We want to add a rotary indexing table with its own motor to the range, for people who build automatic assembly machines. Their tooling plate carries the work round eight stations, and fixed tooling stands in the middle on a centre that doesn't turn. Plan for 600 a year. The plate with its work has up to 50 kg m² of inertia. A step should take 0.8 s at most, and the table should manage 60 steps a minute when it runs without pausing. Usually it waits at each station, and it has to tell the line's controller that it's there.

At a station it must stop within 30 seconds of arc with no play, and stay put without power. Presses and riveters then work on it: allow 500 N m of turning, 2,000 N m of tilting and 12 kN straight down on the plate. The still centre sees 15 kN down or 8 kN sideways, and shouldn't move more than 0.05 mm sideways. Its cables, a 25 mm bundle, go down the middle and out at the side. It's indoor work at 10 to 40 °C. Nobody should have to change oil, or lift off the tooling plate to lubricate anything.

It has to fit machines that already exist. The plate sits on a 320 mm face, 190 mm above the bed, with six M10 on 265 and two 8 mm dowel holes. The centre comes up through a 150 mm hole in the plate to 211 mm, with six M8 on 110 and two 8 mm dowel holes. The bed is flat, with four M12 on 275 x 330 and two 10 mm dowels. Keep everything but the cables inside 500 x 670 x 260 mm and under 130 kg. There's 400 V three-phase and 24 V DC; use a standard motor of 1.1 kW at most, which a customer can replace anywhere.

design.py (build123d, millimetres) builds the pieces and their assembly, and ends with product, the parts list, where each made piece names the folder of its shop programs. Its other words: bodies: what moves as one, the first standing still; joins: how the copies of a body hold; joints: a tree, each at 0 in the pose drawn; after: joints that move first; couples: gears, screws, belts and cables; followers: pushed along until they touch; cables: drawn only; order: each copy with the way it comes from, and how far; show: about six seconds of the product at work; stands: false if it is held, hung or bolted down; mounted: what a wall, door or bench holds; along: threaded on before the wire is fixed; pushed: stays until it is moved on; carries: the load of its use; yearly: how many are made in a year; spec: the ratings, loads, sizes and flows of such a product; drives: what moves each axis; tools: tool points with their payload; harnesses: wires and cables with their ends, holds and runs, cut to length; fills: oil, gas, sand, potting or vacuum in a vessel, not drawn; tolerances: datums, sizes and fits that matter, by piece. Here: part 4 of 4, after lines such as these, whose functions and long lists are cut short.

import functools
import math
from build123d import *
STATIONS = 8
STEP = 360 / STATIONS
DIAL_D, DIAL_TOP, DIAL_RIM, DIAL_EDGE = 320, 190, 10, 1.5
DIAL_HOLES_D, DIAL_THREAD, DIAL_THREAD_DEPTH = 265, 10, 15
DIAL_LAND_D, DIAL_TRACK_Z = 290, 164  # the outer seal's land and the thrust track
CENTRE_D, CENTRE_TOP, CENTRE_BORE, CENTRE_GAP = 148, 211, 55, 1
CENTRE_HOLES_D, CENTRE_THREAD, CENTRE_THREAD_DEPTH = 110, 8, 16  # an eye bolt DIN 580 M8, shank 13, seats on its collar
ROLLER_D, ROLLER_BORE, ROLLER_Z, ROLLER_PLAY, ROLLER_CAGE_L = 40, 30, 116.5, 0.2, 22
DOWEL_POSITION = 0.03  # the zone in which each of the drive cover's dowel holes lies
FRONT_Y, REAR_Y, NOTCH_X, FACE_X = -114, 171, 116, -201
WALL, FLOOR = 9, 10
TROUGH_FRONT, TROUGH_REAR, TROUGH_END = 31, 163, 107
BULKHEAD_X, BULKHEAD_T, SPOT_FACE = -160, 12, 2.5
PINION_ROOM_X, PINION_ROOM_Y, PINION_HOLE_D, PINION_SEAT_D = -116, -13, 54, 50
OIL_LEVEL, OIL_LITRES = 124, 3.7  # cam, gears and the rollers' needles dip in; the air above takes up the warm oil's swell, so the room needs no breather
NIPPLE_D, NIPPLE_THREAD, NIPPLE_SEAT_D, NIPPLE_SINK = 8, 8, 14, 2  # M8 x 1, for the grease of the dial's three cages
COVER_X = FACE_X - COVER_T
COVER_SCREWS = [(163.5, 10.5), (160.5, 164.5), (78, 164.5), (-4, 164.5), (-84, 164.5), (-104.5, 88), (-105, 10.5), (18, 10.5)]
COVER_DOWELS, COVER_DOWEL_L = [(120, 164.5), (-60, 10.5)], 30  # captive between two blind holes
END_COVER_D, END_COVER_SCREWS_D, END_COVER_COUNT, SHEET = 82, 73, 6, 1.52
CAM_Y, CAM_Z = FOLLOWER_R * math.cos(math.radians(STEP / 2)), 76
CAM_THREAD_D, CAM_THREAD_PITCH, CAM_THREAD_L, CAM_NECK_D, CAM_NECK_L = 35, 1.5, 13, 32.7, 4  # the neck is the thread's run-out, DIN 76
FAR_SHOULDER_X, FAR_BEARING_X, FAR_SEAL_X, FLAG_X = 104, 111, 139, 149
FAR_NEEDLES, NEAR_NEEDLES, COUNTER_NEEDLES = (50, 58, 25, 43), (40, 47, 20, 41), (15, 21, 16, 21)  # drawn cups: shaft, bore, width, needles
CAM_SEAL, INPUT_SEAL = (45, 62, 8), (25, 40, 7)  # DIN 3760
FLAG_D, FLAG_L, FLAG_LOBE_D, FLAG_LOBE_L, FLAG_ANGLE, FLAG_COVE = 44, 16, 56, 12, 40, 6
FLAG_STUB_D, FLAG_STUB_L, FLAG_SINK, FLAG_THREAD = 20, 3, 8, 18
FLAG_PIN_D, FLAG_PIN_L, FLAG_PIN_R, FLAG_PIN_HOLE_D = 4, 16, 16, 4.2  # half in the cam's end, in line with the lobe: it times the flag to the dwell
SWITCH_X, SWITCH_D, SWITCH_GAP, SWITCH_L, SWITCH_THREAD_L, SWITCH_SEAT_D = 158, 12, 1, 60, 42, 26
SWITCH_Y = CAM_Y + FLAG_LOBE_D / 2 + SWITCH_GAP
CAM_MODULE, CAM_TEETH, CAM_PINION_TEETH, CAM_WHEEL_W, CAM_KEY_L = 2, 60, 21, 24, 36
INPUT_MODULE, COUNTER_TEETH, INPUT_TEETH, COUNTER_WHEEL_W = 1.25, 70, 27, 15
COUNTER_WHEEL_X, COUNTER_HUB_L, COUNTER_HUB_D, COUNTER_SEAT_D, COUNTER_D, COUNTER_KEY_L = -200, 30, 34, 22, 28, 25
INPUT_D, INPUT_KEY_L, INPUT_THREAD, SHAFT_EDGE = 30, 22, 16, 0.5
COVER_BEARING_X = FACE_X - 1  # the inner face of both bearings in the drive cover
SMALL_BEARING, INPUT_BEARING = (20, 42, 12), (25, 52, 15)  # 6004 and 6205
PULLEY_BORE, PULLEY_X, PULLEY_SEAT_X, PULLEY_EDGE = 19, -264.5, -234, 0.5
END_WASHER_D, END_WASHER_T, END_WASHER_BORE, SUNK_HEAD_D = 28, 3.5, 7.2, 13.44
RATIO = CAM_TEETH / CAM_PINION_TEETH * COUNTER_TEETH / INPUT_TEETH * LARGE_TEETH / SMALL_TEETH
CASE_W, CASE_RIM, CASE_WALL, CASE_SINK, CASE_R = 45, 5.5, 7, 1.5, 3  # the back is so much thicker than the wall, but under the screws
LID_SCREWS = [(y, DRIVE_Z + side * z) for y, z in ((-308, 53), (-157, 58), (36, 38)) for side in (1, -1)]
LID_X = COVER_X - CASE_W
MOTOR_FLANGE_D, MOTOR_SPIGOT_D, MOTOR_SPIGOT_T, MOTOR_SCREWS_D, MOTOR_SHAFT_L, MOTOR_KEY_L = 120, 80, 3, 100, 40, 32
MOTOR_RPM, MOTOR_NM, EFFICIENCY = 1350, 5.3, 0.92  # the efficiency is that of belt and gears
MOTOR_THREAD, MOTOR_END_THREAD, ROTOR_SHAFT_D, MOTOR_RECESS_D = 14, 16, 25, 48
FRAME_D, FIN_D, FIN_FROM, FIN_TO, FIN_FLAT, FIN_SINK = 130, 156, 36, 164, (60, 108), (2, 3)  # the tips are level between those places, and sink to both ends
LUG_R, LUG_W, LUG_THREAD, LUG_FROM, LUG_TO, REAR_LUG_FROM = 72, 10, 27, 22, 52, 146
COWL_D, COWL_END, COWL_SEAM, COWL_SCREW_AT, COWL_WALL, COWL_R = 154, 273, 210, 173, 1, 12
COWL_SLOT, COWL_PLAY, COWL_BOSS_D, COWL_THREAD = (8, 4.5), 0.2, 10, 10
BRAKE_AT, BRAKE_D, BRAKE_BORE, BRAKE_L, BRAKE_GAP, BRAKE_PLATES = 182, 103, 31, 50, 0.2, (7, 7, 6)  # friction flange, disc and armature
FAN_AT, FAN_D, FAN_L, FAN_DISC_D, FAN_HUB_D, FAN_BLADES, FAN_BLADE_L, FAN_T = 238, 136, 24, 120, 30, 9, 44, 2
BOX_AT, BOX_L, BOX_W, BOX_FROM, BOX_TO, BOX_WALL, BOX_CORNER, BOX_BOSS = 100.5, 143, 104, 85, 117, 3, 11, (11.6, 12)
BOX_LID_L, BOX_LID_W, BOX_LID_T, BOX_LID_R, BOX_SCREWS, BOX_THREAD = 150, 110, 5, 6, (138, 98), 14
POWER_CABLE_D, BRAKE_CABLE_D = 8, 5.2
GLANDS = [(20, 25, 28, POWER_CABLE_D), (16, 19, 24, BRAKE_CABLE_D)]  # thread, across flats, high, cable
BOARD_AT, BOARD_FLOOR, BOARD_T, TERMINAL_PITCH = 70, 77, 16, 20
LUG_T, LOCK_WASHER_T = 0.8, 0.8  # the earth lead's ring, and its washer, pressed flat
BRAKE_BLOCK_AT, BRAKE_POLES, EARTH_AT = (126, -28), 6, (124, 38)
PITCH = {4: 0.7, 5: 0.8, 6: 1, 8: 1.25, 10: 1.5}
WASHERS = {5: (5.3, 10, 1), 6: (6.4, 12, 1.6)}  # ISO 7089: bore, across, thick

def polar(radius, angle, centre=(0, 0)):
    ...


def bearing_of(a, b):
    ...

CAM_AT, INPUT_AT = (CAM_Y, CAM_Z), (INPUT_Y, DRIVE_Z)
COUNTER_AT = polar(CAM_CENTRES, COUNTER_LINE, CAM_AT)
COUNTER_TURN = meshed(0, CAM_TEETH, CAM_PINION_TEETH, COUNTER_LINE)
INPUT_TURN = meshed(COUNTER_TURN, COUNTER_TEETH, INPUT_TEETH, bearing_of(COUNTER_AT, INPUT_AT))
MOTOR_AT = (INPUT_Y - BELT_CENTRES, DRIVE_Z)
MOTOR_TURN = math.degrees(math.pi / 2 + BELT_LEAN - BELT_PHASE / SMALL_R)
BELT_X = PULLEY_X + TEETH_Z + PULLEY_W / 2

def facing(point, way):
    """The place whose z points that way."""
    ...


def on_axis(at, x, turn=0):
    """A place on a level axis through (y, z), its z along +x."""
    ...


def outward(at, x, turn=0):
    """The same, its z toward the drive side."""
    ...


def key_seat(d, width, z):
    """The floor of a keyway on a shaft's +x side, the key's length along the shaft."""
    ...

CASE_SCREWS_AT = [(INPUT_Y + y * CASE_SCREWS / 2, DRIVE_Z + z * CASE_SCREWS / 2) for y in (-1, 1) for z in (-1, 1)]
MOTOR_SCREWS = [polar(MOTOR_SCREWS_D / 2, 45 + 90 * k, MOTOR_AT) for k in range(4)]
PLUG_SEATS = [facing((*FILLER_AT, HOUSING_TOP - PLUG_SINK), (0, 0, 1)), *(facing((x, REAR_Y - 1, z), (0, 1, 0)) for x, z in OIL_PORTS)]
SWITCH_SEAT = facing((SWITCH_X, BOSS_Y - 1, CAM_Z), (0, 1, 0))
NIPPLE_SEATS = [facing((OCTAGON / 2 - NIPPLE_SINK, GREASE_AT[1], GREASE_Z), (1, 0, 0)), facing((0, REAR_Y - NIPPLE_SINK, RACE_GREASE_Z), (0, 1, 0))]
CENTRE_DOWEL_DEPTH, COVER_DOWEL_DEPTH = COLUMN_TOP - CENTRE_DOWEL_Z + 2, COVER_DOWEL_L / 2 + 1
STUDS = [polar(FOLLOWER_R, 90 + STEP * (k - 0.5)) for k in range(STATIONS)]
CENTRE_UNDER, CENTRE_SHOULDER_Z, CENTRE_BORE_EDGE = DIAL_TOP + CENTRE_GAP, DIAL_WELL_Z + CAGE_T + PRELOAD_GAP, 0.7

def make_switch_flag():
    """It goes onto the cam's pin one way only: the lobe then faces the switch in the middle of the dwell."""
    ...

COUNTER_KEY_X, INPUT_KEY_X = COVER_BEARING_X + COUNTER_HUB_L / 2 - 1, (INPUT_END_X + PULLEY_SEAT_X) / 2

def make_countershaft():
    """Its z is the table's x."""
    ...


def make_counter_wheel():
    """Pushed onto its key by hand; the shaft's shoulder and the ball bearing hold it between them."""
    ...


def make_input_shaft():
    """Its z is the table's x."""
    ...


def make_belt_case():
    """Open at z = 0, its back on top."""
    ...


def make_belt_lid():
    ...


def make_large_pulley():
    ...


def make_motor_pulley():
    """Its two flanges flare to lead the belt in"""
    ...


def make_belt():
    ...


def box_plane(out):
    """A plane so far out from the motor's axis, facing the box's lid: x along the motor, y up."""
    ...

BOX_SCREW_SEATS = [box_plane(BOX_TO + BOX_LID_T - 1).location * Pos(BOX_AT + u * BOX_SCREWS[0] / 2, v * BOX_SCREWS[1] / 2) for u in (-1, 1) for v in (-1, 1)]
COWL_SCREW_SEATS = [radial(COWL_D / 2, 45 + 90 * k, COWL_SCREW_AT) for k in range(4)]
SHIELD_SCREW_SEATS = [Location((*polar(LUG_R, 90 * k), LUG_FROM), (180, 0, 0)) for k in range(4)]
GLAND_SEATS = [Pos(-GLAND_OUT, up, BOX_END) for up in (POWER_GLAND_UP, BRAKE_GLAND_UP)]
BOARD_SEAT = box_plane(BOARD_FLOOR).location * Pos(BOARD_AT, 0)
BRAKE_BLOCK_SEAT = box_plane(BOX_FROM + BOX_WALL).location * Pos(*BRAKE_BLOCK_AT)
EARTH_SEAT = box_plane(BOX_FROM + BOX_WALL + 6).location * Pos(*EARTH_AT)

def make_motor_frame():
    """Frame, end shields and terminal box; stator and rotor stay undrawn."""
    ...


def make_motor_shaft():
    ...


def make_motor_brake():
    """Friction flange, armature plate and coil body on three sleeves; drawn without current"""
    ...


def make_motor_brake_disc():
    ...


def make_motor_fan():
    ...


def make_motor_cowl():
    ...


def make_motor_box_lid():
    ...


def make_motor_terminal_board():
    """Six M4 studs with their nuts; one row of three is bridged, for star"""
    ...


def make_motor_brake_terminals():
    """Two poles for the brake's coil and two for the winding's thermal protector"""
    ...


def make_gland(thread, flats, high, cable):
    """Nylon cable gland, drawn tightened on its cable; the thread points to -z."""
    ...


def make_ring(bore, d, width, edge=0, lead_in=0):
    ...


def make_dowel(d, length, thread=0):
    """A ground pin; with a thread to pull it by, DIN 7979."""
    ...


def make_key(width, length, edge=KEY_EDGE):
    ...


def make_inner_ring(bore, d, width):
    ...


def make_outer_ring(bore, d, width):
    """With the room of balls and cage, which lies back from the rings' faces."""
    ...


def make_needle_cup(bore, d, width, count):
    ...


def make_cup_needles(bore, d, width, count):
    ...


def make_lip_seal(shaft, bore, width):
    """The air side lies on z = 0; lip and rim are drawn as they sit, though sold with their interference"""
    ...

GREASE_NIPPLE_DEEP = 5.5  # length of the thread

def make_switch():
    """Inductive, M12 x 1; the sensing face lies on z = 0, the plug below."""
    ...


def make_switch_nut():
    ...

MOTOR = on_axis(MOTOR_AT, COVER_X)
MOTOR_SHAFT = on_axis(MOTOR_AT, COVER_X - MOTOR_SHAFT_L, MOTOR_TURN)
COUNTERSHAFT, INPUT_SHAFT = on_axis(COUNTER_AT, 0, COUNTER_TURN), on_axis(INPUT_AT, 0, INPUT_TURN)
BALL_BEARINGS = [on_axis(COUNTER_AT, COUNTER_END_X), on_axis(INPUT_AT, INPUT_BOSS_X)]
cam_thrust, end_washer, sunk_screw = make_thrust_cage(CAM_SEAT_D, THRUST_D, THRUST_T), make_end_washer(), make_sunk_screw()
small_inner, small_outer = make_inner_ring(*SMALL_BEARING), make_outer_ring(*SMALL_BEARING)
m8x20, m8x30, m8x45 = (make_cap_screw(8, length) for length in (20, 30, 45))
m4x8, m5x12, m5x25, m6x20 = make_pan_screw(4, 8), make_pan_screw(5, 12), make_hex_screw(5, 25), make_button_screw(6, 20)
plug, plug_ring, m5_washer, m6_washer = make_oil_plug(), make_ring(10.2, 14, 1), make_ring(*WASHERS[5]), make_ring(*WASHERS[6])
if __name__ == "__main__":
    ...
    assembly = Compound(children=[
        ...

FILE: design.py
        on_axis(CAM_AT, FLAG_X) * make_switch_flag(),  # Switch flag-1
        on_axis(CAM_AT, FLAG_X - FLAG_PIN_L / 2) * Pos(FLAG_PIN_R, 0) * make_dowel(FLAG_PIN_D, FLAG_PIN_L),  # Flag pin-1
        on_axis(CAM_AT, FLAG_X + FLAG_L - FLAG_SINK) * m8x20,  # Flag screw-1
        facing((SWITCH_X, SWITCH_Y, CAM_Z), (0, -1, 0)) * make_switch(),  # Position switch-1
        SWITCH_SEAT * make_switch_nut(),  # Switch nut-1
        COUNTERSHAFT * make_countershaft(),  # Countershaft-1
        COUNTERSHAFT * key_seat(COUNTER_SEAT_D, 6, COUNTER_KEY_X).location * make_key(6, COUNTER_KEY_L),  # Counter key-1
        on_axis(COUNTER_AT, COVER_BEARING_X, COUNTER_TURN) * make_counter_wheel(),  # Counter wheel-1
        on_axis(COUNTER_AT, PINION_ROOM_X + 0.5) * make_needle_cup(*COUNTER_NEEDLES),  # Counter cup-1
        on_axis(COUNTER_AT, PINION_ROOM_X + 0.5) * make_cup_needles(*COUNTER_NEEDLES),  # Counter needles-1
        outward(COUNTER_AT, PINION_ROOM_X) * make_ring(COUNTER_NEEDLES[0] + 0.1, COUNTER_D, 1),  # Counter washer-1
        INPUT_SHAFT * make_input_shaft(),  # Input shaft-1
        INPUT_SHAFT * key_seat(PULLEY_BORE, 6, INPUT_KEY_X).location * make_key(6, INPUT_KEY_L),  # Input key-1
        *[place * small_inner for place in BALL_BEARINGS],  # Small bearing inner ring
        *[place * small_outer for place in BALL_BEARINGS],  # Small bearing outer ring
        outward(INPUT_AT, COVER_BEARING_X) * make_inner_ring(*INPUT_BEARING),  # Input bearing inner ring-1
        outward(INPUT_AT, COVER_BEARING_X) * make_outer_ring(*INPUT_BEARING),  # Input bearing outer ring-1
        on_axis(INPUT_AT, COVER_X - INPUT_SEAL[2] - 1) * make_lip_seal(*INPUT_SEAL),  # Input seal-1
        on_axis((0, 0), LID_X) * make_belt_case(),  # Belt case-1
        *[outward(at, COVER_X - CASE_WALL) * m8x20 for at in CASE_SCREWS_AT],  # Case screw
        on_axis((0, 0), LID_X - SHEET) * make_belt_lid(),  # Belt lid-1
        *[outward(at, LID_X - SHEET) * m5x12 for at in LID_SCREWS],  # Lid screw
        on_axis(INPUT_AT, PULLEY_X, INPUT_TURN) * make_large_pulley(),  # Large pulley-1
        on_axis(MOTOR_AT, PULLEY_X, MOTOR_TURN) * make_motor_pulley(),  # Motor pulley-1
        *[outward(at, PULLEY_X - END_WASHER_T) * end_washer for at in (INPUT_AT, MOTOR_AT)],  # End washer
        *[outward(at, PULLEY_X - END_WASHER_T) * sunk_screw for at in (INPUT_AT, MOTOR_AT)],  # Pulley screw
        on_axis(MOTOR_AT, BELT_X) * make_belt(),  # Belt-1
        *[outward(at, COVER_X - CASE_WALL) * m6_washer for at in MOTOR_SCREWS],  # Motor washer
        *[outward(at, COVER_X - CASE_WALL - WASHERS[6][2]) * m6x20 for at in MOTOR_SCREWS],  # Motor screw
        MOTOR * make_motor_frame(),  # Motor frame-1
        MOTOR_SHAFT * make_motor_shaft(),  # Motor shaft-1
        MOTOR_SHAFT * key_seat(PULLEY_BORE, 6, MOTOR_SHAFT_L / 2).location * make_key(6, MOTOR_KEY_L, 0),  # Motor key-1
        MOTOR * Pos(0, 0, BRAKE_AT) * make_motor_brake(),  # Motor brake-1
        MOTOR * Pos(0, 0, BRAKE_AT + BRAKE_PLATES[0]) * make_motor_brake_disc(),  # Motor brake disc-1
        MOTOR * Pos(0, 0, FAN_AT) * make_motor_fan(),  # Motor fan-1
        MOTOR * Pos(0, 0, FIN_TO) * make_motor_cowl(),  # Motor cowl-1
        *[MOTOR * seat * m4x8 for seat in COWL_SCREW_SEATS],  # Cowl screw
        *[MOTOR * seat * m5_washer for seat in SHIELD_SCREW_SEATS],  # Shield washer
        *[MOTOR * seat * Pos(0, 0, WASHERS[5][2]) * m5x25 for seat in SHIELD_SCREW_SEATS],  # Shield screw
        MOTOR * BOARD_SEAT * make_motor_terminal_board(),  # Motor terminal board-1
        MOTOR * BRAKE_BLOCK_SEAT * make_motor_brake_terminals(),  # Motor brake terminals-1
        MOTOR * EARTH_SEAT * Pos(0, 0, LUG_T) * make_ring(4.3, 8, LOCK_WASHER_T),  # Earth lock washer-1
        MOTOR * EARTH_SEAT * Pos(0, 0, LUG_T + LOCK_WASHER_T) * m4x8,  # Earth screw-1
        MOTOR * box_plane(BOX_TO).location * Pos(BOX_AT, 0) * make_motor_box_lid(),  # Motor box lid-1
        *[MOTOR * seat * m5x12 for seat in BOX_SCREW_SEATS],  # Box screw
        MOTOR * GLAND_SEATS[0] * make_gland(*GLANDS[0]),  # Power gland-1
        MOTOR * GLAND_SEATS[1] * make_gland(*GLANDS[1]),  # Brake gland-1
    ])


def made(name, material, finish, **more):
    return {name: {"folder": name.lower().replace(" ", "_"), "material": material, "finish": finish, **more}}


def unit(name, material, finish, **more):
    return {"bought": name, "material": material, "finish": finish, **more}


def thread(d, pitch, start, end, male=False):
    return {"male": male, "d": d, "pitch": pitch, "from": list(start), "to": list(end)}


def hole_thread(d, seat, low, high, pitch=None):
    return thread(d, pitch or PITCH[d], (seat * Pos(0, 0, -low)).position, (seat * Pos(0, 0, -high)).position)


def copies(name, count):
    return [f"{name}-{k + 1}" for k in range(count)]


def put(names, way, travel, **more):
    return {"put": [names] if isinstance(names, str) else names, "from": way, "travel": travel, **more}


def on_motor(seat, *point):
    return list((MOTOR * seat * Pos(*point)).position)


def hinge(name, moves, at, axis, on="frame", **more):
    return {"name": name, "type": "hinge", "on": on, "moves": moves, "at": list(at), "axis": axis, **more}


GREY, BLACK = "#d0d1cb paint", "#141414 paint"
BRAKE_MOTOR = "IEC brake motor 80 B14, 0.75 kW, 1350 rpm, 230/400 V, 2 A, brake 8 N m 24 V, with thermal protector in the winding"
RIGHT, LEFT, BACK, FRONT, ABOVE, BELOW = [1, 0, 0], [-1, 0, 0], [0, 1, 0], [0, -1, 0], [0, 0, 1], [0, 0, -1]
KEY_SIDE = {name: [0, *polar(1, turn)] for name, turn in (("counter", COUNTER_TURN), ("input", INPUT_TURN), ("motor", MOTOR_TURN))}
MESH_SIDE = [0, *polar(1, bearing_of(INPUT_AT, COUNTER_AT))]
MOTOR_FIXED = ["Motor frame-1", "Motor brake-1", "Motor cowl-1", "Motor terminal board-1", "Motor brake terminals-1"]
MOTOR_AMPS, BRAKE_AMPS = 2, 1.05
PHASES = [("U", "brown"), ("V", "black"), ("W", "grey")]
POWER_CORES = [*[(net, colour, MOTOR_AMPS) for net, colour in PHASES], ("PE", "green-yellow", 0)]
BRAKE_CORES = [("Brake +", "brown", BRAKE_AMPS), ("Brake -", "blue", BRAKE_AMPS), ("Protector 1", "white", 0.2), ("Protector 2", "black", 0.2)]
CAM_NM, DIAL_TILT_NM = round(EFFICIENCY * MOTOR_NM * RATIO), 2250
PACKED, PRIMED = "packed with lithium EP grease, NLGI 1", "fill its way and its cages with the grease gun, while the dial turns"
BRAKE = ["Motor brake-1", "Motor brake disc-1"]
MOTOR_TURNING = ["Motor shaft-1", "Motor brake disc-1", "Motor fan-1"]

product = {
    "name": "Rotary indexing table, 320 mm dial, 8 stations, with brake motor",
    "yearly": 600,
    "pieces": {
        **made("Housing", "cast iron", GREY, threads=[hole_thread(SWITCH_D, SWITCH_SEAT, 0, WALL - 1, 1), *[hole_thread(10, seat, 0, REAR_Y - 1 - TROUGH_REAR, 1) for seat in PLUG_SEATS],
                                                      *[hole_thread(NIPPLE_D, seat, 0, NIPPLE_THREAD, 1) for seat in NIPPLE_SEATS]]),
        **made("Drive cover", "cast iron", GREY),
        **made("End cover", "steel DC01", GREY),
        **made("Dial", "alloy steel 42CrMo4", "steel"),
        **made("Centre flange", "alloy steel 42CrMo4", "bright steel"),
        **made("Thrust race", "bearing steel 100Cr6", "bright steel"),
        **made("Preload washer", "bearing steel 100Cr6", "bright steel"),
        **made("Follower stud", "case-hardening steel 16MnCr5", "bright steel"),
        **made("Roller", "bearing steel 100Cr6", "bright steel"),
        **made("Barrel cam", "bearing steel 100Cr6", "steel"),
        **made("Cam wheel", "case-hardening steel 16MnCr5", "steel"),
        **made("Bearing plate", "case-hardening steel 16MnCr5", "steel"),
        **made("Thrust ring", "case-hardening steel 16MnCr5", "bright steel"),
        **made("Switch flag", "steel C45", "blackened steel"),
        **made("Countershaft", "case-hardening steel 16MnCr5", "steel"),
        **made("Counter wheel", "case-hardening steel 16MnCr5", "steel"),
        **made("Input shaft", "case-hardening steel 16MnCr5", "steel"),
        **made("Belt case", "cast iron", GREY),
        **made("Belt lid", "steel DC01", GREY),
        **made("End washer", "steel C45", "blackened steel"),
        "Cover screw": {"bought": "ISO4762 M8x30"},
        "Centre screw": {"bought": "ISO4762 M8x45", "finish": "blackened steel"},
        "Plate screw": {"bought": "ISO4762 M8x20"},
        "Flag screw": {"bought": "ISO4762 M8x20"},
        "Case screw": {"bought": "ISO4762 M8x20"},
        "End cover screw": {"bought": "ISO7045 M4x8"},
        "Lid screw": {"bought": "ISO7045 M5x12"},
        "Pulley screw": {"bought": "ISO10642 M6x16"},
        "Motor screw": {"bought": "ISO7380 M6x20"},
        "Motor washer": {"bought": "ISO7089 M6"},
        "Cowl screw": {"bought": "ISO7045 M4x8", "finish": "blackened steel"},
        "Shield screw": {"bought": "ISO4017 M5x25", "finish": "blackened steel"},
        "Shield washer": {"bought": "ISO7089 M5", "finish": "blackened steel"},
        "Box screw": {"bought": "ISO7045 M5x12", "finish": "blackened steel"},
        "Earth screw": {"bought": "ISO7045 M4x8"},
        "Earth lock washer": unit("serrated lock washer DIN 6798 A 4.3", "spring steel", "zinc steel"),
        "Cover dowel": unit("hardened dowel pin 10 m6 x 30, steel, ISO 8734", "hardened steel", "ground steel"),
        "Centre dowel": unit("pull dowel pin DIN 7979 10 m6 x 32", "hardened steel", "ground steel"),
        "Dial pin": unit("pull dowel pin DIN 7979 8 m6 x 20", "hardened steel", "ground steel"),
        "Centre pin": unit("pull dowel pin DIN 7979 8 m6 x 32", "hardened steel", "ground steel"),
        "Flag pin": unit("hardened dowel pin 4 m6 x 16, steel, ISO 8734", "hardened steel", "ground steel"),
        "Cam key": unit("parallel key DIN6885 A 14 x 9 x 36, steel C45", "steel C45", "bright steel"),
        "Counter key": unit("parallel key DIN6885 A 6 x 6 x 25, steel C45", "steel C45", "bright steel"),
        "Input key": unit("parallel key DIN6885 A 6 x 6 x 22, steel C45", "steel C45", "bright steel"),
        "Motor key": unit("parallel key DIN6885 A 6 x 6 x 32, steel C45", "steel C45", "bright steel"),
        "Oil plug": unit("screw plug DIN910 M10x1, steel, hexagon head 10", "mild steel S235", GREY, grams=12.2, threads=[thread(10, 1, (0, 0, -1.5), (0, 0, -8), True)]),
        "Level plug": unit("screw plug DIN908 M10x1, steel, hexagon socket 5", "mild steel S235", GREY, grams=7.3, threads=[thread(10, 1, (0, 0, -1.5), (0, 0, -8), True)]),
        "Grease nipple": unit("grease nipple M8x1, DIN 71412 A, straight", "zinc steel", "zinc steel", grams=4.4, threads=[thread(NIPPLE_D, 1, (0, 0, -GREASE_NIPPLE_DEEP), (0, 0, 0), True)]),
        "Plug ring": unit("flat sealing ring DIN 7603 10 x 14 x 1, copper, for M10", "copper", "copper"),
        "Lock nut": unit("precision lock nut M35 x 1.5, 52 x 12, radial screws", "alloy steel 42CrMo4", "blackened steel", grams=103, threads=[thread(CAM_THREAD_D, 1.5, (0, 0, 0), (0, 0, 12))]),
        "Roller cage": unit("needle roller cage K 26 x 30 x 22", "bearing steel 100Cr6", "bright steel"),
        "Lower thrust cage": unit("needle roller thrust bearing cage 260 x 290 x 4", "bearing steel 100Cr6", "bright steel"),  # no catalogue size: made to order
        "Upper thrust cage": unit("needle roller thrust bearing cage AXK 100 x 135 x 4", "bearing steel 100Cr6", "bright steel"),
        "Cam thrust cage": unit("needle roller thrust bearing cage AXK 50 x 70 x 3", "bearing steel 100Cr6", "bright steel"),
        "Cam raceway washer": unit("hardened thrust bearing washer LS 50 x 70 x 4", "bearing steel 100Cr6", "bright steel"),
        "Column ring": unit("needle bearing inner ring IR 100 x 110 x 30", "bearing steel 100Cr6", "bright steel"),
        "Column snap ring": unit("round wire snap ring DIN 7993 A100, on a shaft 100, wire 3.2", "spring steel", "steel", grams=19.3, flexible=True),
        "Column cage": unit("needle roller cage K 110 x 118 x 30", "bearing steel 100Cr6", "bright steel"),
        "Near cam cup": unit("drawn cup needle bearing HK4020, 40 x 47 x 20", "case-hardened sheet steel", "bright steel", grams=28.05),
        "Near cam needles": unit("drawn cup needle bearing HK4020, 40 x 47 x 20", "bearing steel 100Cr6", "bright steel", grams=22.95),
        "Far cam cup": unit("drawn cup needle bearing HK5025, 50 x 58 x 25", "case-hardened sheet steel", "bright steel", grams=49.5),
        "Far cam needles": unit("drawn cup needle bearing HK5025, 50 x 58 x 25", "bearing steel 100Cr6", "bright steel", grams=40.5),
        "Counter cup": unit("drawn cup needle bearing HK1516, 15 x 21 x 16", "case-hardened sheet steel", "bright steel", grams=8.2),
        "Counter needles": unit("drawn cup needle bearing HK1516, 15 x 21 x 16", "bearing steel 100Cr6", "bright steel", grams=6.8),
        "Counter washer": unit("hardened thrust washer AS 15 x 28 x 1", "bearing steel 100Cr6", "bright steel"),
        "Small bearing inner ring": {"bought": "BEARING 6004"},
        "Small bearing outer ring": {"bought": "BEARING 6004"},
        "Input bearing inner ring": {"bought": "BEARING 6205"},
        "Input bearing outer ring": {"bought": "BEARING 6205"},
        "Outer dial seal": unit("rotary shaft seal 290 x 310 x 8, type AS, nbr", "rubber NBR", "black rubber"),
        "Inner dial seal": unit("rotary shaft seal 135 x 150 x 7, type AS, nbr", "rubber NBR", "black rubber"),
        "Cam seal": unit("rotary shaft seal 45 x 62 x 8, type AS, nbr", "rubber NBR", "black rubber"),
        "Cover O-ring": unit("O-ring 245 x 2, nbr 70", "rubber NBR", "black rubber"),
        "Centre O-ring": unit("O-ring 88 x 2, nbr 70", "rubber NBR", "black rubber"),
        "Grease O-ring": unit("O-ring 5 x 1.5, nbr 70", "rubber NBR", "black rubber"),
        "Input seal": unit("rotary shaft seal 25 x 40 x 7, type AS, nbr", "rubber NBR", "black rubber"),
        "Large pulley": unit("timing pulley HTD 5M, 72 teeth, 25 mm belt, bore 19, keyway", "aluminium", "aluminium"),
        "Motor pulley": unit("timing pulley HTD 5M, 28 teeth, 25 mm belt, bore 19, keyway, two flanges", "steel C45", "blackened steel"),
        "Belt": unit("timing belt round-tooth 5 mm, 25 wide, endless, 675 long, 135 teeth", "rubber", "black rubber", grams=57, flexible=True),
        "Position switch": unit("inductive sensor M12, flush, 2 mm, PNP 24 V, plug M12", "brass, nickel plated", "nickel", grams=28, threads=[thread(12, 1, (0, 0, 0), (0, 0, -SWITCH_THREAD_L), True)]),
        "Switch nut": unit("sensor nut M12 x 1", "brass, nickel plated", "nickel", grams=5, threads=[thread(12, 1, (0, 0, 0), (0, 0, 4))]),
        # The motor's parts weigh 12.6 kg together.
        "Motor frame": unit(BRAKE_MOTOR, "aluminium", BLACK, grams=9400, threads=[
            *[thread(6, 1, (*polar(MOTOR_SCREWS_D / 2, 45 + 90 * k), 0), (*polar(MOTOR_SCREWS_D / 2, 45 + 90 * k), MOTOR_THREAD)) for k in range(4)],
            *[hole_thread(4, seat, COWL_WALL + COWL_PLAY, COWL_THREAD) for seat in COWL_SCREW_SEATS], *[hole_thread(5, seat, 0, LUG_THREAD) for seat in SHIELD_SCREW_SEATS],
            *[hole_thread(5, seat, BOX_LID_T - 1, BOX_THREAD) for seat in BOX_SCREW_SEATS], hole_thread(4, EARTH_SEAT, 0, 8),
            *[hole_thread(d, seat, 0, BOX_WALL, 1.5) for seat, (d, *_) in zip(GLAND_SEATS, GLANDS)]]),
        "Motor shaft": unit(BRAKE_MOTOR, "steel C45", "steel", grams=950, threads=[thread(6, 1, (0, 0, 0), (0, 0, MOTOR_END_THREAD))]),
        "Motor brake": unit(BRAKE_MOTOR, "mild steel S235", "zinc steel", grams=1360),
        "Motor brake disc": unit(BRAKE_MOTOR, "aluminium", "dark grey", grams=140),
        "Motor fan": unit(BRAKE_MOTOR, "PP", "black plastic", grams=60),
        "Motor cowl": unit(BRAKE_MOTOR, "steel DC01", BLACK, grams=450),
        "Motor box lid": unit(BRAKE_MOTOR, "aluminium", BLACK, grams=160),
        "Motor terminal board": unit(BRAKE_MOTOR, "bakelite", "beige plastic", grams=70),
        "Motor brake terminals": unit(BRAKE_MOTOR, "PA6", "white plastic", grams=10),
        "Power gland": unit("cable gland M20 x 1.5 with ribbed cap, cable 7 to 13 mm, black nylon", "PA6", "black plastic", grams=12, threads=[thread(20, 1.5, (0, 0, 0), (0, 0, -8), True)]),
        "Brake gland": unit("cable gland M16 x 1.5 with ribbed cap, cable 4 to 8 mm, black nylon", "PA6", "black plastic", grams=7, threads=[thread(16, 1.5, (0, 0, 0), (0, 0, -8), True)]),
    },
    "bodies": {  # cages, needles and the belt run round, but are listed with the body that holds them
        "frame": ["Housing-1"],
        "dial": ["Dial-1", "Dial pin-1", "Inner dial seal-1", "Upper thrust cage-1", *copies("Follower stud", STATIONS), *copies("Roller cage", STATIONS)],
        **{f"roller {k + 1}": [name] for k, name in enumerate(copies("Roller", STATIONS))},
        "cam": ["Barrel cam-1", "Cam key-1", "Cam wheel-1", "Cam raceway washer-1", "Thrust ring-1", "Lock nut-1", "Flag pin-1", "Switch flag-1", "Flag screw-1"],
        "countershaft": ["Countershaft-1", "Counter key-1", "Counter wheel-1", "Small bearing inner ring-1"],
        "input shaft": ["Input shaft-1", "Input key-1", "Small bearing inner ring-2", "Input bearing inner ring-1", "Large pulley-1", "End washer-1", "Pulley screw-1"],
        "rotor": [*MOTOR_TURNING, "Motor key-1", "Motor pulley-1", "End washer-2", "Pulley screw-2"],
    },
    "joins": [
        *[[name, "Dial-1", "press"] for name in (*copies("Follower stud", STATIONS), "Dial pin-1", "Inner dial seal-1")],
        *[[name, "Housing-1", "press"] for name in (*copies("Cover dowel", 2), *copies("Centre dowel", 2), "Thrust race-1", "Column ring-1", "Outer dial seal-1",
                                                    "Far cam cup-1", "Counter cup-1", "Cam seal-1")],
        ["Column snap ring-1", "Housing-1", "snap"], ["Flag pin-1", "Barrel cam-1", "press"],
        ["Pulley screw-1", "Input shaft-1", "glue"], ["Pulley screw-2", "Motor shaft-1", "glue"], ["Flag screw-1", "Barrel cam-1", "glue"],  # thread locker, which a key undoes
        *[[name, "Housing-1", "glue"] for name in copies("Plate screw", 4)],  # likewise thread locker
        ["Input seal-1", "Drive cover-1", "press"], ["Centre pin-1", "Centre flange-1", "press"], ["Near cam cup-1", "Bearing plate-1", "press"], ["Cam wheel-1", "Barrel cam-1", "press"],
        ["Small bearing inner ring-1", "Countershaft-1", "press"], ["Small bearing inner ring-2", "Input shaft-1", "press"], ["Input bearing inner ring-1", "Input shaft-1", "press"],
    ],
    "joints": [
        hinge("cam", "cam", (0, *CAM_AT), RIGHT, holds_by=BRAKE),  # the motor's brake holds it through belt and gears
        hinge("dial", "dial", (0, 0, DIAL_TRACK_Z), ABOVE),
        *[hinge(f"roller {k + 1}", f"roller {k + 1}", (*at, ROLLER_Z + 14), ABOVE, on="dial") for k, at in enumerate(STUDS)],
        hinge("countershaft", "countershaft", (BULKHEAD_X, *COUNTER_AT), RIGHT),
        hinge("input shaft", "input shaft", (FACE_X, *INPUT_AT), RIGHT),
        hinge("rotor", "rotor", (COVER_X + BOX_AT, *MOTOR_AT), RIGHT, holds_by=BRAKE),
    ],
    "couples": [
        {"follows": "countershaft", "drive": "cam", "ratio": -CAM_TEETH / CAM_PINION_TEETH, "between": ["Countershaft-1", "Cam wheel-1"]},
        {"follows": "input shaft", "drive": "countershaft", "ratio": -COUNTER_TEETH / INPUT_TEETH, "between": ["Input shaft-1", "Counter wheel-1"]},
        {"follows": "rotor", "drive": "input shaft", "between": ["Motor pulley-1", "Large pulley-1"], "belt": "Belt-1"},
    ],
    "followers": [{"joint": "dial", "between": [name, "Barrel cam-1"], "pushed": True} for name in copies("Roller", STATIONS)],
    "drives": [{"joint": "cam", "by": ["Motor frame-1", "Motor shaft-1"], "rated": CAM_NM, "peak": 2 * CAM_NM, "speed": round(6 * MOTOR_RPM / RATIO), "brake": True}],
    "tools": [{"on": "Dial-1", "at": [0, 0, DIAL_TOP], "payload_kg": 300}],  # an estimate for a tooling plate of 58 kg m2 with its work
    "mounted": ["Housing-1"],
    "stands": False,
    # Supplies, all from the line's cabinet, which has the contactors, the motor's circuit breaker and the emergency stop:
    # 400 V three-phase, 2 A, by the 4 x 1 cable to U, V, W and earth of the motor, in star; its fan rides on its shaft;
    # 24 V DC, 25 W, by the 4 x 0.34 cable to the brake, which holds without current; its other two cores put the thermal protector in line with the contactor's coil;
    # 24 V DC, 0.2 A at most, to the position switch, whose PNP output goes to the controller, by a 3 x 0.34 cable with an angled M12 plug.
    "harnesses": [
        {"name": "Motor lead", "after": "Earth screw-1",
         "ends": {"line": {"by": "open", "at": [110, -435, 5], "out": [-0.6, 0.7, 0.35]},
                  "jacket": {"by": "strip", "at": on_motor(GLAND_SEATS[0], 0, 0, -12), "along": LEFT},
                  **{net: {"on": "Motor terminal board-1", "by": "ring M4", "at": on_motor(BOARD_SEAT, TERMINAL_PITCH / 2, (1 - k) * TERMINAL_PITCH, BOARD_T), "out": RIGHT, "row": FRONT}
                     for k, (net, _) in enumerate(PHASES)},
                  "PE": {"on": "Earth screw-1", "by": "ring M4", "at": on_motor(EARTH_SEAT, 0, 0, 0), "out": RIGHT, "row": FRONT}},
         "holds": {"gland": {"by": "Power gland-1", "at": on_motor(GLAND_SEATS[0], 0, 0, 14), "along": LEFT}},
         "runs": [["line", 210, [72, -395, 35], [35, -364, 72], [4, -353, 96], "gland", 26, "jacket"],
                  ["jacket", 75, "U"], ["jacket", 75, "V"], ["jacket", 85, "W"], ["jacket", 42, "PE"]],
         "cables": [{"kind": "4x1 grey cable", "d": POWER_CABLE_D, "from": "line", "to": "jacket",
                     "cores": [[net, str(k + 1), str(k + 1), colour, amps] for k, (net, colour, amps) in enumerate(POWER_CORES)]}],
         "wires": [[net, f"jacket.{k + 1}", f"{net}.1", f"1 mm2 {colour}", amps] for k, (net, colour, amps) in enumerate(POWER_CORES)]},
        {"name": "Brake lead", "after": "Earth screw-1",
         "ends": {"line": {"by": "open", "at": [-75, -328, 2.5], "out": [0.6, 0, 0.8]},
                  "jacket": {"by": "strip", "at": on_motor(GLAND_SEATS[1], 0, 0, -10), "along": LEFT},
                  "coil": {"on": "Motor brake terminals-1", "by": "ferrule", "at": on_motor(BRAKE_BLOCK_SEAT, 8, 0, 7), "out": RIGHT, "row": ABOVE, "pitch": BRAKE_POLES}},
         "holds": {"gland": {"by": "Brake gland-1", "at": on_motor(GLAND_SEATS[1], 0, 0, 12), "along": LEFT}},
         "runs": [["line", 272, [-45, -327, 39], [-18, -326, 48], [10, -325, 40], [36, -329, 31], [53, -345, 44], [33, -355, 61], [5, -351, 71], "gland", 22, "jacket", 29, "coil"]],
         "cables": [{"kind": "4x0.34 grey cable", "d": BRAKE_CABLE_D, "from": "line", "to": "jacket",
                     "cores": [[net, str(k + 1), str(k + 1), colour, amps] for k, (net, colour, amps) in enumerate(BRAKE_CORES)]}],
         "wires": [[net, f"jacket.{k + 1}", f"coil.{k + 1}", f"0.34 mm2 {colour}", amps] for k, (net, colour, amps) in enumerate(BRAKE_CORES)]},
        {"name": "Switch lead",
         "ends": {"line": {"by": "open", "at": [0, 270, 2.5], "out": [0.8, -0.6, 0]},
                  "plug": {"on": "Position switch-1", "by": "M12 4", "at": [SWITCH_X, SWITCH_Y + SWITCH_L - 4, CAM_Z], "out": BACK, "exit": LEFT, "row": ABOVE}},
         "runs": [["line", 200, "plug"]],
         "cables": [{"kind": "3x0.34 cable", "d": 4.7, "from": "line", "to": "plug",
                     "cores": [["+24V", "1", "1", "brown", 0.2], ["0V", "3", "3", "blue", 0.02], ["Dwell", "4", "4", "black", 0.2]]}]},
    ],
    "order": [
        {"put": ["Housing-1"]},
        put(["Far cam cup-1", "Far cam needles-1"], RIGHT, 65),
        put(["Counter cup-1", "Counter needles-1"], LEFT, 110),
        {"group": "cam", "steps": [{"put": ["Barrel cam-1"]}, put("Cam key-1", BACK, 15), put("Cam wheel-1", LEFT, 100), put("Flag pin-1", RIGHT, 15),
                                   put("Cam raceway washer-1", LEFT, 60), put("Cam thrust cage-1", LEFT, 60)]},
        put("@cam", LEFT, 360),
        {"group": "counter", "steps": [{"put": ["Countershaft-1"]}, put("Counter key-1", KEY_SIDE["counter"], 15), put("Counter washer-1", RIGHT, 25)]},
        put("@counter", LEFT, 110),
        {"group": "plate", "steps": [{"put": ["Bearing plate-1"]}, put(["Near cam cup-1", "Near cam needles-1"], LEFT, 25)]},
        put("@plate", LEFT, 70),
        put(copies("Plate screw", 4), LEFT, 60),
        put("Cam thrust cage-2", LEFT, 40),
        put("Thrust ring-1", LEFT, 40),
        put("Lock nut-1", LEFT, 25),
        {"group": "input", "steps": [{"put": ["Input shaft-1"]}, put(["Small bearing inner ring-2", "Small bearing outer ring-2"], RIGHT, 15),
                                     put(["Input bearing inner ring-1", "Input bearing outer ring-1"], LEFT, 65), put("Counter wheel-1", MESH_SIDE, 20)]},
        put("@input", LEFT, 50),  # the wheel, in mesh between the shaft's two bearings, goes onto the countershaft's key
        put(["Small bearing inner ring-1", "Small bearing outer ring-1"], LEFT, 15),
        {"group": "cover", "steps": [{"put": ["Drive cover-1"]}, put("Cover O-ring-1", RIGHT, 5)]},
        put(copies("Cover dowel", 2), LEFT, 20),
        put("@cover", LEFT, 70),
        put(copies("Cover screw", len(COVER_SCREWS)), LEFT, 45),
        put("Input seal-1", LEFT, 45),
        put("Cam seal-1", RIGHT, 35),
        put("Switch flag-1", RIGHT, 25),
        put("Flag screw-1", RIGHT, 35),
        {"group": "switch", "steps": [{"put": ["Position switch-1"]}, put("Switch nut-1", FRONT, 20)]},
        put("@switch", BACK, 50),
        put("End cover-1", RIGHT, 10),
        put(copies("End cover screw", END_COVER_COUNT), RIGHT, 15),
        put("Column ring-1", ABOVE, 45),
        put("Column snap ring-1", ABOVE, 15),
        put("Column cage-1", ABOVE, 45, note=PACKED),
        put("Thrust race-1", ABOVE, 30),
        put("Lower thrust cage-1", ABOVE, 25, note=PACKED),
        put("Outer dial seal-1", ABOVE, 15),
        *[{"group": f"follower {k}", "steps": [{"put": [f"Follower stud-{k}"]}, put(f"Roller cage-{k}", ABOVE, 70), put(f"Roller-{k}", ABOVE, 80)]} for k in range(1, STATIONS + 1)],
        {"group": "dial", "steps": [{"put": ["Dial-1"]}, *[put(f"@follower {k}", BELOW, 55) for k in range(1, STATIONS + 1)]]},
        put("@dial", ABOVE, 70, note="20 °C warmer than the housing, to pass the column's needles; let it cool"),
        put("Upper thrust cage-1", ABOVE, 20, note=PACKED),
        put("Preload washer-1", ABOVE, 15),
        put("Inner dial seal-1", ABOVE, 12),
        put(copies("Centre dowel", 2), ABOVE, 35),
        put(["Centre O-ring-1", "Grease O-ring-1"], ABOVE, 25),
        put("Centre flange-1", ABOVE, 25),
        put(copies("Centre screw", 4), ABOVE, 60),
        put(["Dial pin-1", "Centre pin-1"], ABOVE, 25),
        put("Grease nipple-1", RIGHT, 15, note=PRIMED),
        put("Grease nipple-2", BACK, 15, note=PRIMED),
        put(["Plug ring-2", "Plug ring-3"], BACK, 10),
        put(["Oil plug-2", "Level plug-1"], BACK, 15),
        put("Plug ring-1", ABOVE, 10),
        put("Oil plug-1", ABOVE, 15),
        put("Belt case-1", LEFT, 45),
        put(copies("Case screw", 4), LEFT, 60),
        {"group": "motor", "steps": [{"put": [*MOTOR_FIXED, *MOTOR_TURNING]}, put(copies("Shield washer", 4), LEFT, 10), put(copies("Shield screw", 4), LEFT, 30),
                                     *[put(f"Cowl screw-{k + 1}", [0, *polar(1, 45 + 90 * k)], 12) for k in range(4)],
                                     put(["Power gland-1", "Brake gland-1"], RIGHT, 15), put("Motor key-1", KEY_SIDE["motor"], 15)]},
        put("@motor", RIGHT, 42),
        put(copies("Motor washer", 4), LEFT, 45),
        put(copies("Motor screw", 4), LEFT, 60),
        put("Input key-1", KEY_SIDE["input"], 10),
        put("Large pulley-1", LEFT, 40),
        {"group": "belt", "steps": [{"put": ["Belt-1"]}, {"put": ["Motor pulley-1"], "path": [[0, 150, 0], [-45, 0, 0]]}]},
        put("@belt", LEFT, 50),  # with the motor slid in: its pulley goes onto the shaft as the belt goes onto the large pulley, which has no flange
        put(copies("End washer", 2), LEFT, 10),
        put(copies("Pulley screw", 2), LEFT, 20),
        put("Belt lid-1", LEFT, 10),
        put(copies("Lid screw", 6), LEFT, 15),
        put("Earth lock washer-1", FRONT, 35),
        put("Earth screw-1", FRONT, 35),
        put("Motor box lid-1", FRONT, 15),
        put(copies("Box screw", 4), FRONT, 20),
    ],
    "show": [{"move": {"cam": 360 * k}, "seconds": 2} for k in (1, 2, 3)],
    "carries": [{"on": ["Dial-1"], "newtons": 15000}, {"on": ["Centre flange-1"], "newtons": 18000}],
    "fills": [{"in": "Housing-1", "of": "mineral oil", "litres": OIL_LITRES},
              {"in": "Dial-1", "of": "grease", "litres": 0.04},  # the upper thrust cage and the column's cage
              {"in": "Thrust race-1", "of": "grease", "litres": 0.035}],  # the lower thrust cage

    "tolerances": {  # the cover's two dowel holes are reamed in one set-up with the bearing seats that they line up
        "Housing": {"features": [{"at": [FACE_X + COVER_DOWEL_DEPTH / 2, *at], "position": DOWEL_POSITION} for at in COVER_DOWELS]},
        "Drive cover": {"features": [{"at": [*at, -COVER_DOWEL_DEPTH / 2], "position": DOWEL_POSITION} for at in COVER_DOWELS]},
    },
    "spec": {
        "grams": 112000,  # with motor and oil
        "size": [448, 598, 228],
        "volts": 400,
        "watts": 750,
        "ip": 55,  # that of motor and oil room; the belt case's lid has no gasket
        "loads": [{"joint": "dial", "newton_metres": 600},
                  {"on": "Dial-1", "newtons": 13000, "way": BACK, "at": [0, -DIAL_D / 2, DIAL_TOP - DIAL_RIM / 2]},
                  {"on": "Dial-1", "newtons": round(1000 * DIAL_TILT_NM / (DIAL_D / 2 - 10)), "way": BELOW, "at": [0, 10 - DIAL_D / 2, DIAL_TOP]},
                  {"on": "Centre flange-1", "newtons": 10000, "way": BACK, "at": [0, -CENTRE_D / 2, (CENTRE_TOP + CENTRE_UNDER) / 2]}],
        "work": [{"drive": "cam", "by": "motor", "out": "dial", "travel": STEP, "newtons": 290000, "rated": 1000 * CAM_NM}],
        "mates": [["Motor frame-1", "IEC 80 B14 motor", [COVER_X, *MOTOR_AT], LEFT], ["Motor pulley-1", "keyed hub 19"], ["Position switch-1", "sensor M12"],
                  ["Dial-1", f"PCD {DIAL_HOLES_D}"], ["Centre flange-1", f"PCD {CENTRE_HOLES_D}"]],
    },
}
